We've got a customer building small mains-powered measuring units, and they need an isolation transformer inside each one, so that the electronics have no conductive path to the mains. Plain open type, stacked E and I core, screwed to an earthed chassis inside their box. 220 V 50 Hz in, 220 V out at 10 VA (45 mA), running non-stop in air up to 40 °C. At nominal mains I want the output within 10% of 220 V at full load, hot or cold, and never above 280 V with nothing connected. Between the input and output windings we need at least 10 mm of path over the insulation, and it has to take 3 kV for a minute. The input has a 100 mA slow fuse. If someone overloads the thing it may die, but it mustn't burn.

Room is 85 mm wide, 50 deep and 50 high, loose leads aside, and it should stay under 450 g. It may end up mounted any way up. The chassis has two M4 screws in line, 62 mm apart in one version and 65 in the other, and I want one part for both. Their terminals take 0.2 mm² stranded wire. Give them at least 180 mm of free lead at each of the four connections, input and output in different colours, and let each survive a 10 N tug.

We'd make 100,000 a year and I'd like to land at about €3 each to make. We wind transformers for a living, but people who can lay insulation by hand between layers are scarce here, so don't count on them. The tool budget also runs to only one new die for the core.

The designer's answer:

**What the brief comes down to**

The load draws 45 mA all the time. A small transformer has high winding resistance, so its voltage sags under load and rises without it. The 280 V ceiling and the 198 V floor (220 less 10%) therefore set the core size together. The 10 mm path sets how the coils are arranged. A shorted output is the fuse's job, but a mild overload is not: a 100 mA slow fuse may carry 150 mA for an hour or more. So the transformer needs its own cut-off.

**1. Core: 48 × 40 mm sheets, 24 mm stack**

- The tongue is 16 mm wide, and legs and yokes are 8 mm. Each outer leg carries half the tongue's flux.
- 47 sheets of 0.5 mm give 16 × 23.5 = 376 mm² of steel. With 1,900 primary turns the peak flux density is 220 / (4.44 × 50 × 1,900 × 0.000376) = 1.39 T.
- A 42 mm core in the same proportions needs about 2,480 turns in two thirds of the winding section. Resistance rises about 2.2 times, and the hot voltage drop goes from 40 V to nearly 90 V. Holding 198 V under load then means over 280 V without it.
- A 54 mm core in the same proportions weighs 390 × (54/48)³ = 555 g, which is too heavy.

**2. Turns and wire**

- The primary is 1,900 turns of 0.13 mm wire at 58 mA, or 4.4 A/mm². The secondary is 2,200 turns of 0.12 mm at 45 mA, or 4.0 A/mm².
- Unloaded output is 220 × 2,200 / 1,900 = 255 V.
- With a mean turn near 0.1 m the coils have about 250 and 340 ohms. Seen from the output that is 675 ohms, so 45 mA costs 30 V, and the iron loss about 1 V more. The output is about 223 V cold and 215 V with the copper at 80 °C.
- Each coil has at least 5.04 × 9.33 mm beside the tongue. Wire at its largest over the enamel fills 71% and 70% of it, which random winding can reach.

**3. Keeping the windings apart without hand-laid insulation**

- One coil over the other needs 5 mm margins at both ends for a 10 mm path. That leaves 11 of the 21 mm between the end flanges, and the margins are hand work.
- One bobbin with a dividing wall is cheap. But the coil face is 14 mm from the centre and the core leg 16 mm, so the path over a 1.8 mm wall is at most 2 + 1.8 + 2 = 5.8 mm.
- I use two separate bobbins, one above the other, in a moulded shroud. Its 0.6 mm floor lies between their inner flanges, and an 11.4 mm high band runs round the outside. The path round the band, with its two edges, is about 12.8 mm; the path round the floor is longer. Each bobbin runs on an ordinary winder.

**4. Bobbins and shroud**

- All three are flame-retardant PA6. The bores are 16.3 × 24.4 mm over a 16 × 24 mm tongue. Both bobbins and the floor between them are 23.6 mm high in the 24 mm window.
- Outer flanges are 1.2 mm at their ends and inner ones 0.6 mm. The tube wall is 0.7 mm.
- Each winding starts in a groove in the outer flange, under a piece of tape, so the start does not rub on later layers at a much higher voltage.

**5. Joints, leads and cut-off**

- The 50 mm depth leaves 13 mm beyond each face of the stack, and the coil takes 6 mm of it. A terminal strip would use up the rest, so the joints lie flat on the coil, on a 0.2 mm polyester pad under a tape wrap.
- Input joints are at the rear below and output joints at the front above, 39 mm apart front to back.
- Each 2.2 mm lead is taped along the pad, turns a quarter and is pinched in a 1.9 mm flange slot. A pull bears on flange and tape before it reaches the joint.
- A 130 °C one-shot thermal fuse lies on the primary, in series with the live lead.

**6. Frame**

- Through-bolts would need holes in the flux path, plus screws and nuts to fit. A channel clamp of 1 mm steel slides over the core instead. A base plate closes it below, and four tabs fold under the plate, so the core is held any way up.
- The clamp has 0.4 mm of play a side. A press then shuts its six lips, and the plate's two, on the stack.
- Slots of 8 × 4.5 mm at 63 mm centres take M4 screws from 60 to 66.5 mm apart with 8 mm toothed washers, which also earth the frame. The installer supplies both. The feet end at 76 mm.

**How each piece is made**

- **E and I sheets:** M400-50A strip, one scrapless die. Two E sheets lie tip to tip, and their joined windows, 8 × 48 mm, are two I sheets. This needs square corners, and it serves both the single-die limit and the cost.
- **Bobbins:** injection moulded with two slides. Flanges and long tube walls have 0.5° of draft along the slides' pull.
- **Shroud:** injection moulded, parted at the band's lower edge, with draft both ways.
- **Coils:** grade 1 enamelled copper, random wound on multi-spindle machines.
- **Wraps:** three turns of adhesive polyester tape, machine wound.
- **Pads, groove tapes, label:** die-cut polyester film with rounded corners.
- **Clamp and base plate:** DC01 through progressive dies, then zinc plated. The clamp's lips are mitred and its corners relieved so that they fold freely.
- **Bought:** thermal fuse with sleeved legs; AWG24 600 V leads, two red and two brown.

**Order of assembly**

1. Lay each start in its groove, tape it over, wind the coil and gauge its width.
2. Stick on the pads. Solder the leads and thermal fuse clear of the coils, with a heat-sink clip on the fuse leg. Lay the joints on the pads, tape the leads down and press them into their slots.
3. Wind on the wraps.
4. Put the secondary into the shroud from above and the primary from below.
5. Insert E sheets from alternate ends and close each with an I sheet, so that neighbours bridge every butt joint.
6. Add the base plate and clamp, press the lips shut and fold the tabs.
7. Test, dip in varnish, bake at 100 °C (below the thermal fuse's 130 °C), test again and label.

**Check against the brief**

| Target | Verdict |
|---|---|
| 220 V ±10% at 45 mA | met by calculation: 223 V cold, 215 V hot |
| 280 V at most unloaded | met at nominal mains: 255 V; open at 10% more, where 242 × 2,200 / 1,900 = 280 V leaves no margin |
| 10 mm between windings | met from coil to coil over the insulation: about 12.8 mm; by way of the earthed core it is only about 5 mm. Open: the buyer must say whether 10 mm applies there too; if so, each coil needs 5 mm to the core |
| 3 kV for a minute | to be tested |
| Continuous at 40 °C | to be tested; about 2.8 W lost, rise estimated at 40 K |
| Overload without burning | to be tested. A short draws 220 / 504 = 0.44 A, for the 100 mA fuse; the thermal fuse covers less |
| 85 × 50 × 50 mm | met: 76 × 44.2 × 43.1 mm |
| Under 450 g | met: 390 g |
| M4 at 62 and 65 mm | met |
| Any way up | met: lips, plate and tabs enclose the core |
| 0.2 mm² leads, 180 mm free, two colours | met: over 200 mm |
| 10 N tug | to be tested |
| €3 at 100,000 a year | not costed, nor are the moulds and the frame's dies against the tool budget; both need quotes before release. Served by the scrapless die, machine winding and a frame without screws |

Weak spots:

- A lightly loaded output sits about 16% high, and high mains adds to that. Whether the 280 V ceiling holds then too is still to be asked of the buyer; if it does, the secondary needs fewer turns, for which 215 V hot leaves room.
- Insulation to the core is basic only. The path over the outer flange to the yoke is about 2.5 mm. At the shroud's upper corners the air gap from coil to leg is 2 mm, less if the coil bulges. The frame must therefore be earthed. Each wound coil must also pass a 28 mm gauge, centred on the bobbin's bore, before it is wrapped: with 32 mm between the outer legs and 0.15 mm of play a side on the tongue, that keeps (32 − 28) / 2 − 0.15 = 1.85 mm. The coil is planned at just 28 mm, so trial winding must show how many are rejected; if many are, the coils need thinner wire.
- Two groove tapes, two pads and the tape that anchors the leads are still stuck on by hand in each unit, though none goes between layers.
- A blown thermal fuse scraps the unit.
- The unit has no enclosure of its own and relies on the customer's box.

design.py (build123d, millimetres) builds the pieces and their assembly, and ends with product, the parts list, where each made piece names the folder of its shop programs. Its other words: bodies: what moves as one, the first standing still; joins: how the copies of a body hold; cables: drawn only; order: each copy with the way it comes from, and how far; stands: false if it is held, hung or bolted down; mounted: what a wall, door or bench holds; set: formed after fitting; part_of: the larger machine; in_place: wound, tied or threaded where it sits; yearly: how many are made in a year; spec: the ratings, loads, sizes and flows of such a product; tools: tool points with their payload; harnesses: wires and cables with their ends, holds and runs, cut to length.

FILE: design.py
"""EI48 isolation transformer for chassis mounting: 10 VA, 220 V to 220 V, 50 Hz."""
from math import asin, copysign, degrees, isclose, pi, radians, tan

from build123d import *


# Core: EI48 sheets in the proportions of IEC 60740-1, put in from alternate ends
CORE_W = 48
STACK = 24
TONGUE = CORE_W / 3
LEG = CORE_W / 6  # also the yoke's height and the window's width
WINDOW_H = CORE_W / 2
CORE_H = WINDOW_H + 2 * LEG
LAMINATION = 0.5
LAYERS = 47  # a stacking factor of 0.98
LAYER_PITCH = (STACK - LAMINATION) / (LAYERS - 1)

# Channel clamp and base plate
SHEET = 1
BEND_R = SHEET / 2
CORE_BOTTOM = 2 * SHEET  # on the tabs and the base plate
CORE_TOP = CORE_BOTTOM + CORE_H
CORE_Z = CORE_BOTTOM + CORE_H / 2
BEND_MID = BEND_R + SHEET / 2
PLAY = 0.4  # a side, to slide the frame on; then the core's edges seat in the bends, and all lips are pressed shut on the stack
BITE = 0.03  # of each lip's edge into the squeezed stack
WEB_X = CORE_W / 2 + PLAY - BEND_R  # where the bends begin
WEB_Y = STACK / 2 + PLAY - BEND_R
SIDE_LIP_X = 20.5  # edge of the lips that grip the outer legs
TOP_LIP_Z = 37.2  # edge of the lips that grip the upper yoke
MITRE_GAP = 0.3  # each lip stands back so far from the mitre
CORNER_W = 23.4  # between the bend reliefs at the roof's corners
FEET_SPAN = 76
FOOT_W = 17
FOOT_R = 2
SLOT_PITCH = 63  # slots for M4 screws (ISO 273 medium) with 8 mm toothed washers, 60 to 66.5 apart, which also earth the frame
SLOT_L = 8
SLOT_W = 4.5
TAB_W = 3
TAB_L = 4
TAB_R = SHEET
TAB_FLAT = TAB_L + pi / 2 * (TAB_R + SHEET / 2)  # before it is folded
PLATE_W = STACK - 2 * TAB_R
PLATE_R = 1
PLATE_LIP_L = 40
PLATE_LIP_H = 3.8
PLATE_LIP_R = 2

# Two bobbins for the EI48 core, parted by the shroud's floor: the bore is 0.3 over the tongue and 0.4 over the stack
DRAFT = 0.5
SLOPE = tan(radians(DRAFT))
BORE_W = TONGUE + 0.3
BORE_L = STACK + 0.4
PACK_H = WINDOW_H - 0.4  # over both bobbins
WALL = 0.6  # inner flanges and the shroud's floor
TUBE_WALL = 0.7
TUBE_X = BORE_W / 2 + TUBE_WALL
TUBE_Y = BORE_L / 2 + TUBE_WALL
TUBE_R = 1
ROOT_R = 0.3  # inside corners
FLANGE_W = 30
FLANGE_L = 42
FLANGE_T = 1.2
FLANGE_R = 3.5
FLANGE_RISE = FLANGE_L / 2 * SLOPE
INNER_FLANGE_W = 29.6  # leads the bobbin into the shroud
SECTION = (PACK_H - WALL) / 2 - WALL - FLANGE_T
BOBBIN_TOP = SECTION / 2 + FLANGE_T  # from the middle of its winding space
BOBBIN_FOOT = -SECTION / 2 - WALL
GROOVE_X = 4.1  # in the outer flange, for the winding's start
GROOVE_W = 0.6
GROOVE_DEPTH = 0.4
LEAD_PITCH = 13
SLOT_DEPTH = 2.6
INPUT_X = LEAD_PITCH / 6  # the slots that take leads
OUTPUT_X = LEAD_PITCH / 2
TOP_SLOTS = (3, 3)  # count, width
BOTTOM_SLOTS = (4, 2.5)
GRIP_W = 1.9  # a lead fills its slot, which pinches the insulation
SLOT_R = 0.9
TOOTH_R = 0.5
RIB_T = 1
RIB_H = 1.5
RIB_Y = 14.2
GUSSET_TIP = 19.8
GUSSET_XS = (-8.5, -LEAD_PITCH / 4, LEAD_PITCH / 4, 8.5)

# Shroud. Creepage from coil to coil is over 12 round its floor or band; from each coil to the earthed core it is 2.6
SHROUD_W = 31.7  # at the band's lower edge
SHROUD_L = 44.2
SHROUD_T = 0.8  # at the floor
SHROUD_R = 4.5
POCKET_R = 0.2  # round the floor
BAND_BOTTOM = 9.6
BAND_TOP = 21
CHEEK_L = 35
CHEEK_SLOPE = 5

# Coils: 1.39 T in the tongue; 255 V unloaded; at 45 mA, 223 V cold and 215 V at 80 C
VOLTS = 220
HERTZ = 50
VA = 10
# IEC 60317 grade 1 wire, 0.150 and 0.138 at most over the enamel: 71 and 70% of the coils' narrowest section
PRIMARY = {"turns": 1900, "wire": 0.13, "amps": 0.058}
SECONDARY = {"turns": 2200, "wire": 0.12, "amps": 0.045}
COIL_H = SECTION - 2 * FLANGE_RISE
COIL_Z = PACK_H / 2 - BOBBIN_TOP  # above and below the core's middle
COIL_W = 28
COIL_FLAT = 18  # the face that carries the joints
COIL_R = 6
BELLY = 19.4  # the other face bulges
BELLY_RISE = 3
TAPE = 0.2
CROSSOVER = (6, 4.8, 0.06)  # tape between a winding's start and its layers
PAD_W = 25
PAD_H = 9.5  # from flange to flange
FILM_R = 0.5

# Joints: they lie in two rows across the pad, square to the way in which the leads leave
LEAD_D = 2.2
LEAD_ROOM = LEAD_D + 2 * TAPE  # with its anchor tape
LEAD_Y = COIL_FLAT + TAPE + LEAD_ROOM / 2
LEAD_BEND = 2.5 * LEAD_D
TAIL_D = 0.3  # wire ends, skeined from three strands
JOINT_D = 1.2
JOINT_L = 2.5
JOINT_X = 8.8
LOOP = JOINT_L + 1  # a wire turns back into its joint, so that it lies slack
INNER_ROW = -3.4
LIVE, PRIMARY_START, PRIMARY_FINISH = (-JOINT_X, 0), (JOINT_X, 0), (JOINT_X, INNER_ROW)  # x and z on the pad
SECONDARY_START, SECONDARY_FINISH = (0.1, 0), (-JOINT_X, INNER_ROW)
FUSE_L = 6.5
FUSE_X = -4  # leaves 9 of each leg between body and joint
FUSE_WIRE = 0.5
SLEEVE_D = 1

# Flying leads
CONDUCTOR_D = 0.7
BARED = 4.5
GRIP_IN = 0.4  # from the flange's outer face to where its slot grips
SOLDER_L = 1
ANCHOR = 4  # from the solder to the middle of the anchor tape
INPUT = {"up": -1, "colour": "red", "bobbin": "Primary bobbin-1", "pad": "Splice pad-1", "after": "Thermal fuse-1",
         "amps": PRIMARY["amps"]}
OUTPUT = {"up": 1, "colour": "brown", "bobbin": "Secondary bobbin-1", "pad": "Splice pad-2", "after": "Splice pad-2",
          "amps": SECONDARY["amps"]}
FLOOR = 1.5
LEAD_STEP = 4
# Net, side, what it is soldered to and where, its slot, and its way from there to the tip
LEADS = [
    ("N", INPUT, "Primary coil-1", PRIMARY_START, INPUT_X,
     [(2, 27, 2), (-1, 37, 9), (-7, 40, 19), (-19, 41, 25), (-39, 35, 17), (-50, 32, 10), (-57, 20, 3), (-57, 7, FLOOR),
      (-44, -21, FLOOR), (-27, -40, FLOOR), (-6, -51, FLOOR), (13, -52, FLOOR), (29, -47, FLOOR)]),
    ("L", INPUT, "Thermal fuse-1", LIVE, -INPUT_X,
     [(-4, 27, 2), (-13, 40, 9), (-20, 44, 15), (-33, 44, 18), (-46, 30, 20), (-56, 19, 19), (-45, 3, 14), (-36, -10, 10),
      (-16, -23, 4), (5, -30, FLOOR), (17, -29, FLOOR), (30, -20, FLOOR), (38, -11, FLOOR)]),
    ("SEC1", OUTPUT, "Secondary coil-1", SECONDARY_START, -OUTPUT_X,
     [(-4, -19.5, 39.5), (8, -18.5, 45), (25, -17, 43.5), (36, -15, 34), (45, -21, 19), (51, -26, 11), (62, -25, 6), (69, -6, 4),
      (67, 26, 4), (55, 55, 4.5), (44, 67, 3), (32, 75, 2)]),
    ("SEC2", OUTPUT, "Secondary coil-1", SECONDARY_FINISH, OUTPUT_X,
     [(8, -19.5, 38.5), (13, -19, 41), (26, -16, 37.5), (32, -12.5, 31.5), (39, -11, 22), (45, -8, 12), (51, -1, 4), (57, 30, FLOOR),
      (52, 68, FLOOR), (47, 82, FLOOR), (27, 96, FLOOR), (5, 108, FLOOR)]),
]

# Label
LABEL_W = 41
LABEL_L = 20.5
LABEL_R = 2
LABEL_T = 0.1


def make_e_lamination():
    with BuildPart() as sheet:
        with BuildSketch():
            with Locations((0, -LEG / 2)):
                Rectangle(CORE_W, WINDOW_H + LEG)
            with GridLocations(TONGUE + LEG, 0, 2, 1):
                Rectangle(LEG, WINDOW_H, mode=Mode.SUBTRACT)
        extrude(amount=LAMINATION / 2, both=True)
    return sheet.part


def make_i_lamination():
    with BuildPart() as sheet:
        Box(CORE_W, LEG, LAMINATION)
    return sheet.part


def bent_section(*points, radius=BEND_R):
    """Section of the steel sheet along a middle line, with this inside radius at each corner."""
    with BuildSketch() as section:
        with BuildLine():
            FilletPolyline(*points, radius=radius + SHEET / 2)
        trace(line_width=SHEET)
    return section.sketch


def lip_lean(length, shut):
    """Degrees past square at which the edge of a lip of this straight length bears on the stack."""
    return degrees(asin((PLAY + BITE) / length)) if shut else 0


def lip_section(length, shut):
    """Half a web, with its inside on the x axis, and its lip toward -y."""
    with BuildSketch() as section:
        with BuildLine():
            web = Line((0, SHEET / 2), (WEB_Y, SHEET / 2))
            bend = JernArc(web @ 1, web % 1, BEND_MID, -90 - lip_lean(length, shut))
            Line(bend @ 1, bend @ 1 + (bend % 1) * length)
        trace(line_width=SHEET)
    return section.sketch


def make_clamp(shut=True):
    wall_x, roof_z, lip_y = WEB_X + BEND_MID, CORE_TOP + SHEET / 2, WEB_Y + BEND_MID
    roof_end, wall_top = WEB_X - MITRE_GAP, CORE_TOP - BEND_R - MITRE_GAP
    side_lip = WEB_X - SIDE_LIP_X
    with BuildPart() as wall:
        # Half a side wall with its mitred lip
        with BuildSketch(Plane((WEB_X + BEND_R, 0, wall_top), x_dir=(0, 1, 0), z_dir=(0, 0, -1))):
            add(lip_section(side_lip, shut))
        extrude(amount=wall_top - CORE_BOTTOM)
        with BuildSketch(Plane.XZ):
            Polygon((WEB_X, wall_top), (0, wall_top), (SIDE_LIP_X, TOP_LIP_Z - MITRE_GAP), align=None)
        extrude(amount=-STACK, mode=Mode.SUBTRACT)
    with BuildPart() as tab:
        # Folded under the base plate
        with BuildSketch(Plane.YZ.offset(SIDE_LIP_X)):
            if shut:
                add(bent_section((lip_y, CORE_BOTTOM + SHEET), (lip_y, SHEET / 2),
                                 (lip_y - TAB_R - SHEET / 2 - TAB_L, SHEET / 2), radius=TAB_R))
            else:
                with Locations((lip_y, CORE_BOTTOM - TAB_FLAT / 2)):
                    Rectangle(SHEET, TAB_FLAT)
        extrude(amount=TAB_W)
    with BuildPart() as clamp:
        # A quarter of the roof with its mitred lip
        with BuildSketch(Plane.YZ), Locations((0, CORE_TOP)):
            add(lip_section(CORE_TOP - BEND_R - TOP_LIP_Z, shut))
        extrude(amount=roof_end)
        with BuildSketch(Plane.XZ):
            Polygon((roof_end, CORE_TOP - BEND_R), (SIDE_LIP_X - MITRE_GAP, TOP_LIP_Z), (roof_end, 0), align=None)
        extrude(amount=-STACK, mode=Mode.SUBTRACT)
        # Corner, wall, tab and foot
        with BuildSketch(Plane.XZ):
            add(bent_section((roof_end, roof_z), (wall_x, roof_z), (wall_x, wall_top)))
        extrude(amount=-CORNER_W / 2)
        add(wall.part)
        add(tab.part.rotate(Axis((WEB_X, WEB_Y, 0), (0, 0, 1)), lip_lean(side_lip, shut)))
        with BuildSketch(Plane.XZ):
            add(bent_section((wall_x, CORE_BOTTOM), (wall_x, SHEET / 2), (FEET_SPAN / 2, SHEET / 2)))
        extrude(amount=-FOOT_W / 2)
        fillet(clamp.edges().filter_by(Axis.Z).group_by(Axis.X)[-1].sort_by(Axis.Y)[-1], FOOT_R)
        mirror(about=Plane.XZ)
        mirror(about=Plane.YZ)
        # Screw slots
        with BuildSketch():
            with GridLocations(SLOT_PITCH, 0, 2, 1):
                SlotOverall(SLOT_L, SLOT_W)
        extrude(amount=SHEET, mode=Mode.SUBTRACT)
    return clamp.part


def make_base_plate(shut=True):
    with BuildPart() as plate:
        # Its lips grip the lower yoke
        with BuildSketch(Plane.YZ):
            add(Location((0, SHEET, 0), 180) * lip_section(PLATE_LIP_H - SHEET - BEND_R, shut))
            mirror(about=Plane.YZ)
        extrude(amount=PLATE_LIP_L / 2, both=True)
        fillet(plate.edges().filter_by(Axis.X, reverse=True).group_by(Axis.Z)[-1], PLATE_LIP_R)
        # Ends that lie on the clamp's tabs
        with BuildSketch():
            RectangleRounded(CORE_W, PLATE_W, PLATE_R)
        extrude(amount=SHEET)
    return plate.part


def tube_outline():
    """Outside of a bobbin's tube; its long walls have draft for the mould's slides."""
    x, y, ridge = TUBE_X, TUBE_Y, TUBE_X + TUBE_Y * SLOPE
    with BuildSketch() as outline:
        Polygon((x, y), (-x, y), (-ridge, 0), (-x, -y), (x, -y), (ridge, 0), align=None)
        fillet(outline.vertices().filter_by(lambda v: abs(v.Y) > TUBE_R), TUBE_R)
    return outline.sketch


def winding_space(width, length):
    """Room between a bobbin's drafted flanges, with the groove that takes the winding's start out past its layers."""
    nose = COIL_H / 2
    heel = nose + length / 2 * SLOPE
    with BuildPart() as space:
        with BuildSketch(Plane.YZ):
            Polygon((0, -nose), (length / 2, -heel), (length / 2, heel), (0, nose), align=None)
            mirror(about=Plane.YZ)
        extrude(amount=width / 2, both=True)
        tube = extrude(tube_outline(), amount=SECTION, both=True, mode=Mode.SUBTRACT).solid()
        fillet(space.edges().filter_by(Axis.Z, reverse=True).filter_by(lambda e: tube.is_inside(e.center(), 0.001)), ROOT_R)
        with BuildSketch(Plane.YZ.offset(GROOVE_X)):
            Polygon((-TUBE_Y, 0), (-TUBE_Y, nose + TUBE_Y * SLOPE + GROOVE_DEPTH), (-length / 2, heel + GROOVE_DEPTH),
                    (-length / 2, 0), align=None)
        extrude(amount=GROOVE_W / 2, both=True)
    return space.part


def bobbin(slots, slot_width, lead_x):
    with BuildPart() as former:
        with BuildSketch():
            RectangleRounded(FLANGE_W, FLANGE_L, FLANGE_R)
        extrude(amount=BOBBIN_TOP)
        # Lead slots
        with BuildSketch():
            for slot in GridLocations(LEAD_PITCH / (slots - 1), FLANGE_L, slots, 2):
                takes_lead = slot.position.Y < 0 and isclose(abs(slot.position.X), lead_x)
                with Locations(slot):
                    RectangleRounded(GRIP_W if takes_lead else slot_width, 2 * SLOT_DEPTH, SLOT_R)
        extrude(amount=BOBBIN_TOP, mode=Mode.SUBTRACT)
        rows = former.edges().filter_by(Axis.Z).group_by(Axis.Y)
        fillet((rows[0] + rows[-1]).filter_by_position(Axis.X, GUSSET_XS[0], GUSSET_XS[-1]), TOOTH_R)
        # Inner flange and tube
        with BuildSketch():
            RectangleRounded(INNER_FLANGE_W, FLANGE_L, FLANGE_R)
        extrude(amount=BOBBIN_FOOT)
        add(winding_space(2 * FLANGE_W, 2 * FLANGE_L), mode=Mode.SUBTRACT)
        # Bore, drafted from its middle
        with BuildSketch():
            RectangleRounded(BORE_W, BORE_L, ROOT_R)
        extrude(amount=SECTION, both=True, taper=-DRAFT, mode=Mode.SUBTRACT)
    return former.part


def make_primary_bobbin():
    return bobbin(*BOTTOM_SLOTS, INPUT_X)


def make_secondary_bobbin():
    with BuildPart() as former:
        add(bobbin(*TOP_SLOTS, OUTPUT_X))
        # Cross ribs and gussets that stiffen the flange between the slots
        with Locations((0, 0, BOBBIN_TOP + RIB_H / 2)), GridLocations(0, 2 * RIB_Y + RIB_T, 1, 2):
            Box(2 * GUSSET_XS[-1] + RIB_T, RIB_T, RIB_H)
        with BuildSketch(*[Plane.YZ.offset(x) for x in GUSSET_XS]):
            Polygon((RIB_Y + RIB_T, BOBBIN_TOP), (GUSSET_TIP, BOBBIN_TOP), (RIB_Y + RIB_T, BOBBIN_TOP + RIB_H), align=None)
            mirror(about=Plane.YZ)
        extrude(amount=RIB_T / 2, both=True)
    return former.part


def shroud_pocket(way):
    """Room for one bobbin, above (1) or below (-1) the shroud's floor."""
    with BuildPart() as pocket:
        with BuildSketch(Plane((0, 0, (PACK_H + way * WALL) / 2), x_dir=(1, 0, 0), z_dir=(0, 0, way))):
            RectangleRounded(SHROUD_W - 2 * SHROUD_T, SHROUD_L - 2 * SHROUD_T, SHROUD_R - SHROUD_T)
        extrude(amount=PACK_H / 2, taper=-DRAFT)
        fillet(pocket.edges().group_by(Axis.Z)[::way][0], POCKET_R)
    return pocket.part


def make_shroud():
    # Inside the core's windows the cheeks reach from yoke to yoke
    root = CHEEK_L / 2 + BAND_BOTTOM * tan(radians(CHEEK_SLOPE))
    crown = STACK / 2 - (PACK_H - BAND_TOP) * tan(radians(CHEEK_SLOPE))
    with BuildPart() as shroud:
        with BuildSketch(Plane.XY.offset(BAND_BOTTOM)):
            RectangleRounded(SHROUD_W, SHROUD_L, SHROUD_R)
        extrude(amount=PACK_H, both=True, taper=DRAFT)
        with BuildSketch(Plane.YZ):
            Polygon((0, 0), (CHEEK_L / 2, 0), (root, BAND_BOTTOM), (SHROUD_L, BAND_BOTTOM), (SHROUD_L, BAND_TOP),
                    (STACK / 2, BAND_TOP), (crown, PACK_H), (0, PACK_H), align=None)
            mirror(about=Plane.YZ)
        extrude(amount=SHROUD_W, both=True, mode=Mode.INTERSECT)
        # The floor between the pockets is open only for the tongue, and stands back from the bobbins' bores
        add([shroud_pocket(1), shroud_pocket(-1)], mode=Mode.SUBTRACT)
        with BuildSketch():
            RectangleRounded(BORE_W + WALL, BORE_L + WALL, ROOT_R)
        extrude(amount=PACK_H, mode=Mode.SUBTRACT)
    return shroud.part


def coil_outline(flat, radius):
    """Flat toward the leads (-y), straight in the core's windows, bulging on the free face."""
    x, y = COIL_W / 2, BELLY - BELLY_RISE
    with BuildSketch() as outline:
        with BuildLine():
            Polyline((-x, y), (-x, -flat), (x, -flat), (x, y))
            ThreePointArc((x, y), (0, BELLY), (-x, y))
        make_face()
        fillet(outline.vertices().group_by(Axis.Y)[-1], COIL_R)
        fillet(outline.vertices().group_by(Axis.Y)[0], radius)
    return outline.sketch


def on_pad(x, z, outward=0):
    """A point in the plane of the joints, moved outward from the pad's middle."""
    return Vector(x + copysign(outward, x), -LEAD_Y, z)


def wire(d, *points):
    """Round wire through these points, bent on its own diameter."""
    with BuildPart() as strand:
        with BuildLine() as path:
            if len(points) > 2:
                FilletPolyline(*points, radius=d)
            else:
                Line(*points)
        with BuildSketch(Plane(points[0], z_dir=Vector(points[1]) - Vector(points[0]))):
            Circle(d / 2)
        sweep(path=path.line)
    return strand.part


def joint(at):
    """One wire wound round another and soldered; a plain barrel"""
    return wire(JOINT_D, on_pad(*at), on_pad(*at, JOINT_L))


def coil(start, finish):
    groove_z, first_layer, loop = (SECTION + TAIL_D) / 2, -TUBE_Y - TAIL_D, on_pad(*start, LOOP)
    past_pad = on_pad(copysign(PAD_W / 2, finish[0]), finish[1], TAIL_D)
    with BuildPart() as winding:
        with BuildSketch():
            add(coil_outline(COIL_FLAT, COIL_R))
            add(tube_outline(), mode=Mode.SUBTRACT)
        extrude(amount=COIL_H / 2, both=True)
        fillet([edge for face in winding.faces().filter_by(Axis.Z) for edge in face.inner_wires()[0].edges()], ROOT_R)
        # The start runs from the first layer through the flange's groove, and down over the pad
        add(wire(TAIL_D, (GROOVE_X, first_layer, 0), (GROOVE_X, first_layer, groove_z), on_pad(GROOVE_X, groove_z),
                 on_pad(GROOVE_X, groove_z - JOINT_D), loop + (0, 0, JOINT_D), loop, on_pad(*start, JOINT_L)))
        # The finish leaves the last layer round the pad's end
        add(wire(TAIL_D, (past_pad.X, -TUBE_Y, past_pad.Z), past_pad, on_pad(*finish, JOINT_L)))
        add([joint(start), joint(finish)])
    return winding.part


def make_primary_coil():
    with BuildPart() as winding:
        add(coil(PRIMARY_START, PRIMARY_FINISH))
        # The finish is wound round the fuse's leg, so that the layer under the fuse is the live end
        add(wire(FUSE_WIRE, on_pad(*PRIMARY_FINISH), on_pad(*PRIMARY_FINISH, JOINT_L - TAIL_D)), mode=Mode.SUBTRACT)
    return winding.part


def make_secondary_coil():
    return coil(SECONDARY_START, SECONDARY_FINISH)


def film(width, length, thickness, radius=FILM_R):
    with BuildPart() as patch:
        with BuildSketch():
            RectangleRounded(width, length, radius)
        extrude(amount=thickness)
    return patch.part


def make_crossover_tape():
    return film(*CROSSOVER)


def make_splice_pad():
    return film(PAD_W, PAD_H, TAPE)


def make_wrap():
    inside = coil_outline(LEAD_Y + LEAD_ROOM / 2, FLANGE_R)
    with BuildPart() as wrap:
        with BuildSketch():
            add(inside)
            offset(amount=TAPE)
            add(inside, mode=Mode.SUBTRACT)
        extrude(amount=COIL_H / 2, both=True)
    return wrap.part


def make_thermal_fuse():
    # Both legs are sleeved up to their joints: one is twisted round the live lead, the other takes the finish
    middle = on_pad(FUSE_X, INNER_ROW)
    with BuildPart() as fuse:
        with Locations(middle):
            Cylinder(LEAD_ROOM / 2, FUSE_L, rotation=(0, 90, 0))
        add(wire(SLEEVE_D, middle, on_pad(LIVE[0], INNER_ROW, LOOP), on_pad(*LIVE, LOOP), on_pad(*LIVE, JOINT_L / 2)))
        add(joint(LIVE))
        add(wire(SLEEVE_D, middle, on_pad(*PRIMARY_FINISH)))
        add(wire(FUSE_WIRE, middle, on_pad(*PRIMARY_FINISH, JOINT_L - TAIL_D)))
    return fuse.part


def make_label():
    return film(LABEL_W, LABEL_L, LABEL_T, LABEL_R)


def coil_place(side):
    return Location((0, 0, CORE_Z + side["up"] * COIL_Z), (90 - 90 * side["up"], 0, 0))


def flying_lead(net, side, on, at, slot_x, way):
    """A lead and its stripped, tinned end. It is taped along the pad and makes a quarter turn into the flange slot
    that pinches it, so that a pull bears on flange and tape, and not on the joint."""
    x, z = at
    spots = at, (x - copysign(SOLDER_L, x), z), (slot_x, z), (slot_x, BOBBIN_TOP - GRIP_IN)
    solder, first, corner, slot = ((coil_place(side) * Pos(on_pad(*spot))).position for spot in spots)
    taped = FilletPolyline(first, corner, slot, radius=LEAD_BEND)
    onward = (Vector(way[-1]) - Vector(way[-2])).normalized()
    curve = Spline(slot, *way, tangents=((0, 0, side["up"]), onward), tangent_scalars=(1, 1))
    anchor, covered = ANCHOR / taped.length, curve.length - BARED
    points = [curve @ (mm / curve.length) for mm in range(LEAD_STEP, int(covered) - LEAD_STEP, LEAD_STEP)]
    end = curve @ (covered / curve.length)
    harness = {"name": f"Lead {net}", "after": side["after"],
               "ends": {"joint": {"on": on, "by": "solder", "at": solder, "out": taped % 0},
                        "free": {"by": "open", "at": end, "out": -onward}},
               "holds": {"anchor": {"by": "tape", "on": side["pad"], "at": taped @ anchor, "along": taped % anchor},
                         "slot": {"by": side["bobbin"], "at": slot, "along": taped % 1}},
               "runs": [["joint", round((taped @ anchor - first).length, 1), "anchor",
                         round(taped.length - ANCHOR - GRIP_IN, 1), "slot"],
                        {"via": ["slot", int(covered), *points, "free"], "dressed": True}],
               "wires": [[net, "joint.1", "free.1", f"AWG24 600 V {side['colour']}", side["amps"]]]}
    bare_end = {"d": CONDUCTOR_D, "finish": "steel",
                "through": [["transformer", end, onward], ["transformer", end + onward * BARED, onward]]}
    return harness, bare_end


if __name__ == "__main__":
    e_lamination, i_lamination = make_e_lamination(), make_i_lamination()
    crossover, pad, wrap = make_crossover_tape(), make_splice_pad(), make_wrap()
    layers = [Pos(0, (k - LAYERS // 2) * LAYER_PITCH, CORE_Z) * Rot(90, 0, 180 * (k % 2)) for k in range(LAYERS)]
    lower, upper = coil_place(INPUT), coil_place(OUTPUT)
    on_groove = Location((GROOVE_X, 0, COIL_H / 2), (180 - DRAFT, 0, 0)) * Pos(0, (FLANGE_L - CROSSOVER[1]) / 2 - SLOT_DEPTH)
    on_coil = Location((0, -COIL_FLAT, 0), (90, 0, 0))
    assembly = Compound(children=[
        Location((0, 0, CORE_Z - PACK_H / 2)) * make_shroud(),  # Shroud-1
        lower * make_primary_bobbin(),  # Primary bobbin-1
        upper * make_secondary_bobbin(),  # Secondary bobbin-1
        *[place * on_groove * crossover for place in (lower, upper)],  # Crossover tape
        lower * make_primary_coil(),  # Primary coil-1
        upper * make_secondary_coil(),  # Secondary coil-1
        *[place * on_coil * pad for place in (lower, upper)],  # Splice pad
        lower * make_thermal_fuse(),  # Thermal fuse-1
        lower * wrap,  # Primary wrap-1
        upper * wrap,  # Secondary wrap-1
        *[place * e_lamination for place in layers],  # E lamination
        *[place * Location((0, (WINDOW_H + LEG) / 2, 0)) * i_lamination for place in layers],  # I lamination
        Location((0, 0, SHEET)) * make_base_plate(),  # Base plate-1
        Location((0, 0, 0)) * make_clamp(),  # Channel clamp-1
        Location((0, 0, CORE_TOP + SHEET)) * make_label(),  # Label-1
    ])

E_COPIES = [f"E lamination-{k + 1}" for k in range(LAYERS)]
I_COPIES = [f"I lamination-{k + 1}" for k in range(LAYERS)]
HARNESSES, BARE_ENDS = zip(*[flying_lead(*lead) for lead in LEADS])
ABOVE, BELOW = {"from": [0, 0, 1], "travel": 55}, {"from": [0, 0, -1], "travel": 55}

product = {
    "name": "EI48 isolation transformer, 10 VA, 220 V to 220 V",
    "yearly": 100000,
    "part_of": "enclosed mains equipment with an earthed chassis",
    "pieces": {
        "Primary bobbin": {"folder": "primary_bobbin", "material": "PA6 V0", "finish": "#b9c283 plastic"},
        "Secondary bobbin": {"folder": "secondary_bobbin", "material": "PA6 V0", "finish": "#b9c283 plastic"},
        "Crossover tape": {"folder": "crossover_tape", "material": "polyester film", "finish": "#1a2a55 plastic"},
        "Primary coil": {"folder": "primary_coil", "material": "copper winding", "finish": "copper"},
        "Secondary coil": {"folder": "secondary_coil", "material": "copper winding", "finish": "copper"},
        "Splice pad": {"folder": "splice_pad", "material": "polyester film", "finish": "#1a2a55 plastic"},
        "Thermal fuse": {"bought": "axial thermal fuse 130 C, 250 V 1 A, with glass-fibre sleeved legs",
                         "finish": "white plastic", "grams": 0.2},
        # Both wraps are adhesive polyester tape
        "Primary wrap": {"folder": "wrap", "material": "insulation winding", "finish": "#a82422 plastic"},
        "Secondary wrap": {"folder": "wrap", "material": "insulation winding", "finish": "#1a2a55 plastic"},
        "Shroud": {"folder": "shroud", "material": "PA6 V0", "finish": "#bcc795 plastic"},
        "E lamination": {"folder": "e_lamination", "material": "electrical steel M400-50A", "finish": "steel"},
        "I lamination": {"folder": "i_lamination", "material": "electrical steel M400-50A", "finish": "steel"},
        "Base plate": {"folder": "base_plate", "material": "steel DC01", "finish": "zinc steel", "set": True},
        "Channel clamp": {"folder": "clamp", "material": "steel DC01", "finish": "zinc steel", "set": True},
        "Label": {"folder": "label", "material": "polyester film", "finish": "white plastic"},
    },
    "bodies": {"transformer": []},
    "joins": [
        ["Primary coil-1", "Primary bobbin-1", "glue"], ["Secondary coil-1", "Secondary bobbin-1", "glue"],
        ["Primary bobbin-1", "Shroud-1", "glue"], ["Secondary bobbin-1", "Shroud-1", "glue"],
        ["Primary bobbin-1", E_COPIES[0], "glue"], ["Secondary bobbin-1", E_COPIES[0], "glue"],
        ["Thermal fuse-1", "Splice pad-1", "glue"], ["Channel clamp-1", I_COPIES[0], "glue"],
        *[[a, b, "glue"] for a, b in zip(E_COPIES, E_COPIES[1:])],
        *[[a, b, "glue"] for a, b in zip(I_COPIES, E_COPIES)],
        # Adhesive film
        ["Crossover tape-1", "Primary bobbin-1", "glue"], ["Crossover tape-2", "Secondary bobbin-1", "glue"],
        ["Splice pad-1", "Primary coil-1", "glue"], ["Splice pad-2", "Secondary coil-1", "glue"],
        ["Primary wrap-1", "Primary coil-1", "glue"], ["Secondary wrap-1", "Secondary coil-1", "glue"],
        ["Label-1", "Channel clamp-1", "glue"],
        ["Thermal fuse-1", "Primary coil-1", "solder"],  # clear of the coil, with a heat-sink clip on the leg
        ["Channel clamp-1", "Base plate-1", "stake"],  # the four tabs are folded over, not upset
    ],
    "harnesses": HARNESSES,
    "cables": BARE_ENDS,
    "order": [
        # Each start is laid in its groove and taped over; all joints are soldered clear of the coil, then laid on the pad
        {"group": "primary", "steps": [
            {"put": ["Primary bobbin-1"]}, {"put": ["Crossover tape-1"], "from": [0, 1, 0], "travel": 15},
            {"put": ["Primary coil-1"], "in_place": "wound"}, {"put": ["Splice pad-1"], "from": [-1, 0, 0], "travel": 35},
            {"put": ["Thermal fuse-1"], "path": [[-JOINT_L, 0, 0], [0, 10, 0]]}, {"put": ["Primary wrap-1"], "in_place": "wound"}]},
        {"group": "secondary", "steps": [
            {"put": ["Secondary bobbin-1"]}, {"put": ["Crossover tape-2"], "from": [0, -1, 0], "travel": 15},
            {"put": ["Secondary coil-1"], "in_place": "wound"}, {"put": ["Splice pad-2"], "from": [1, 0, 0], "travel": 35},
            {"put": ["Secondary wrap-1"], "in_place": "wound"}]},
        {"put": ["Shroud-1"]}, {"put": ["@secondary"], **ABOVE}, {"put": ["@primary"], **BELOW},
        # The sheets go in one by one from alternate ends
        {"put": E_COPIES[::2], **BELOW}, {"put": E_COPIES[1::2], **ABOVE},
        {"put": I_COPIES[::2], **ABOVE}, {"put": I_COPIES[1::2], **BELOW},
        {"put": ["Base plate-1"], **BELOW},
        {"put": ["Channel clamp-1"], **ABOVE},  # a press shuts its lips and the base plate's on the stack, then folds the tabs
        {"put": ["Label-1"], **ABOVE},  # after the unit is tested, dipped in varnish and baked
    ],
    "stands": False,
    "mounted": ["Channel clamp-1"],  # the installer's two M4 screws and toothed washers fix and earth it
    "spec": {"volts": VOLTS, "amps": SECONDARY["amps"], "hz": HERTZ,
             "watts": VA,  # volt-amperes passed on to the load
             "ka": 0.0004,  # what it draws with a shorted output, not a breaking rating
             "bil_kv": 4,
             "watts_lost": 2.8, "cooling": "AN", "ip": 0, "grams": 390,
             "mates": [[E_COPIES[0], "EI core 48", [0, 0, CORE_BOTTOM + LEG], [0, 0, 1]],
                       ["Primary bobbin-1", "EI bobbin 48"], ["Secondary bobbin-1", "EI bobbin 48"],
                       ["Channel clamp-1", f"holes {SLOT_PITCH}"]],  # two slots in line
             "swap": {"pull": [0, 0, 1], "grip": "Channel clamp-1", "release": "the two foot screws", "live": False, "tools": True}},
}
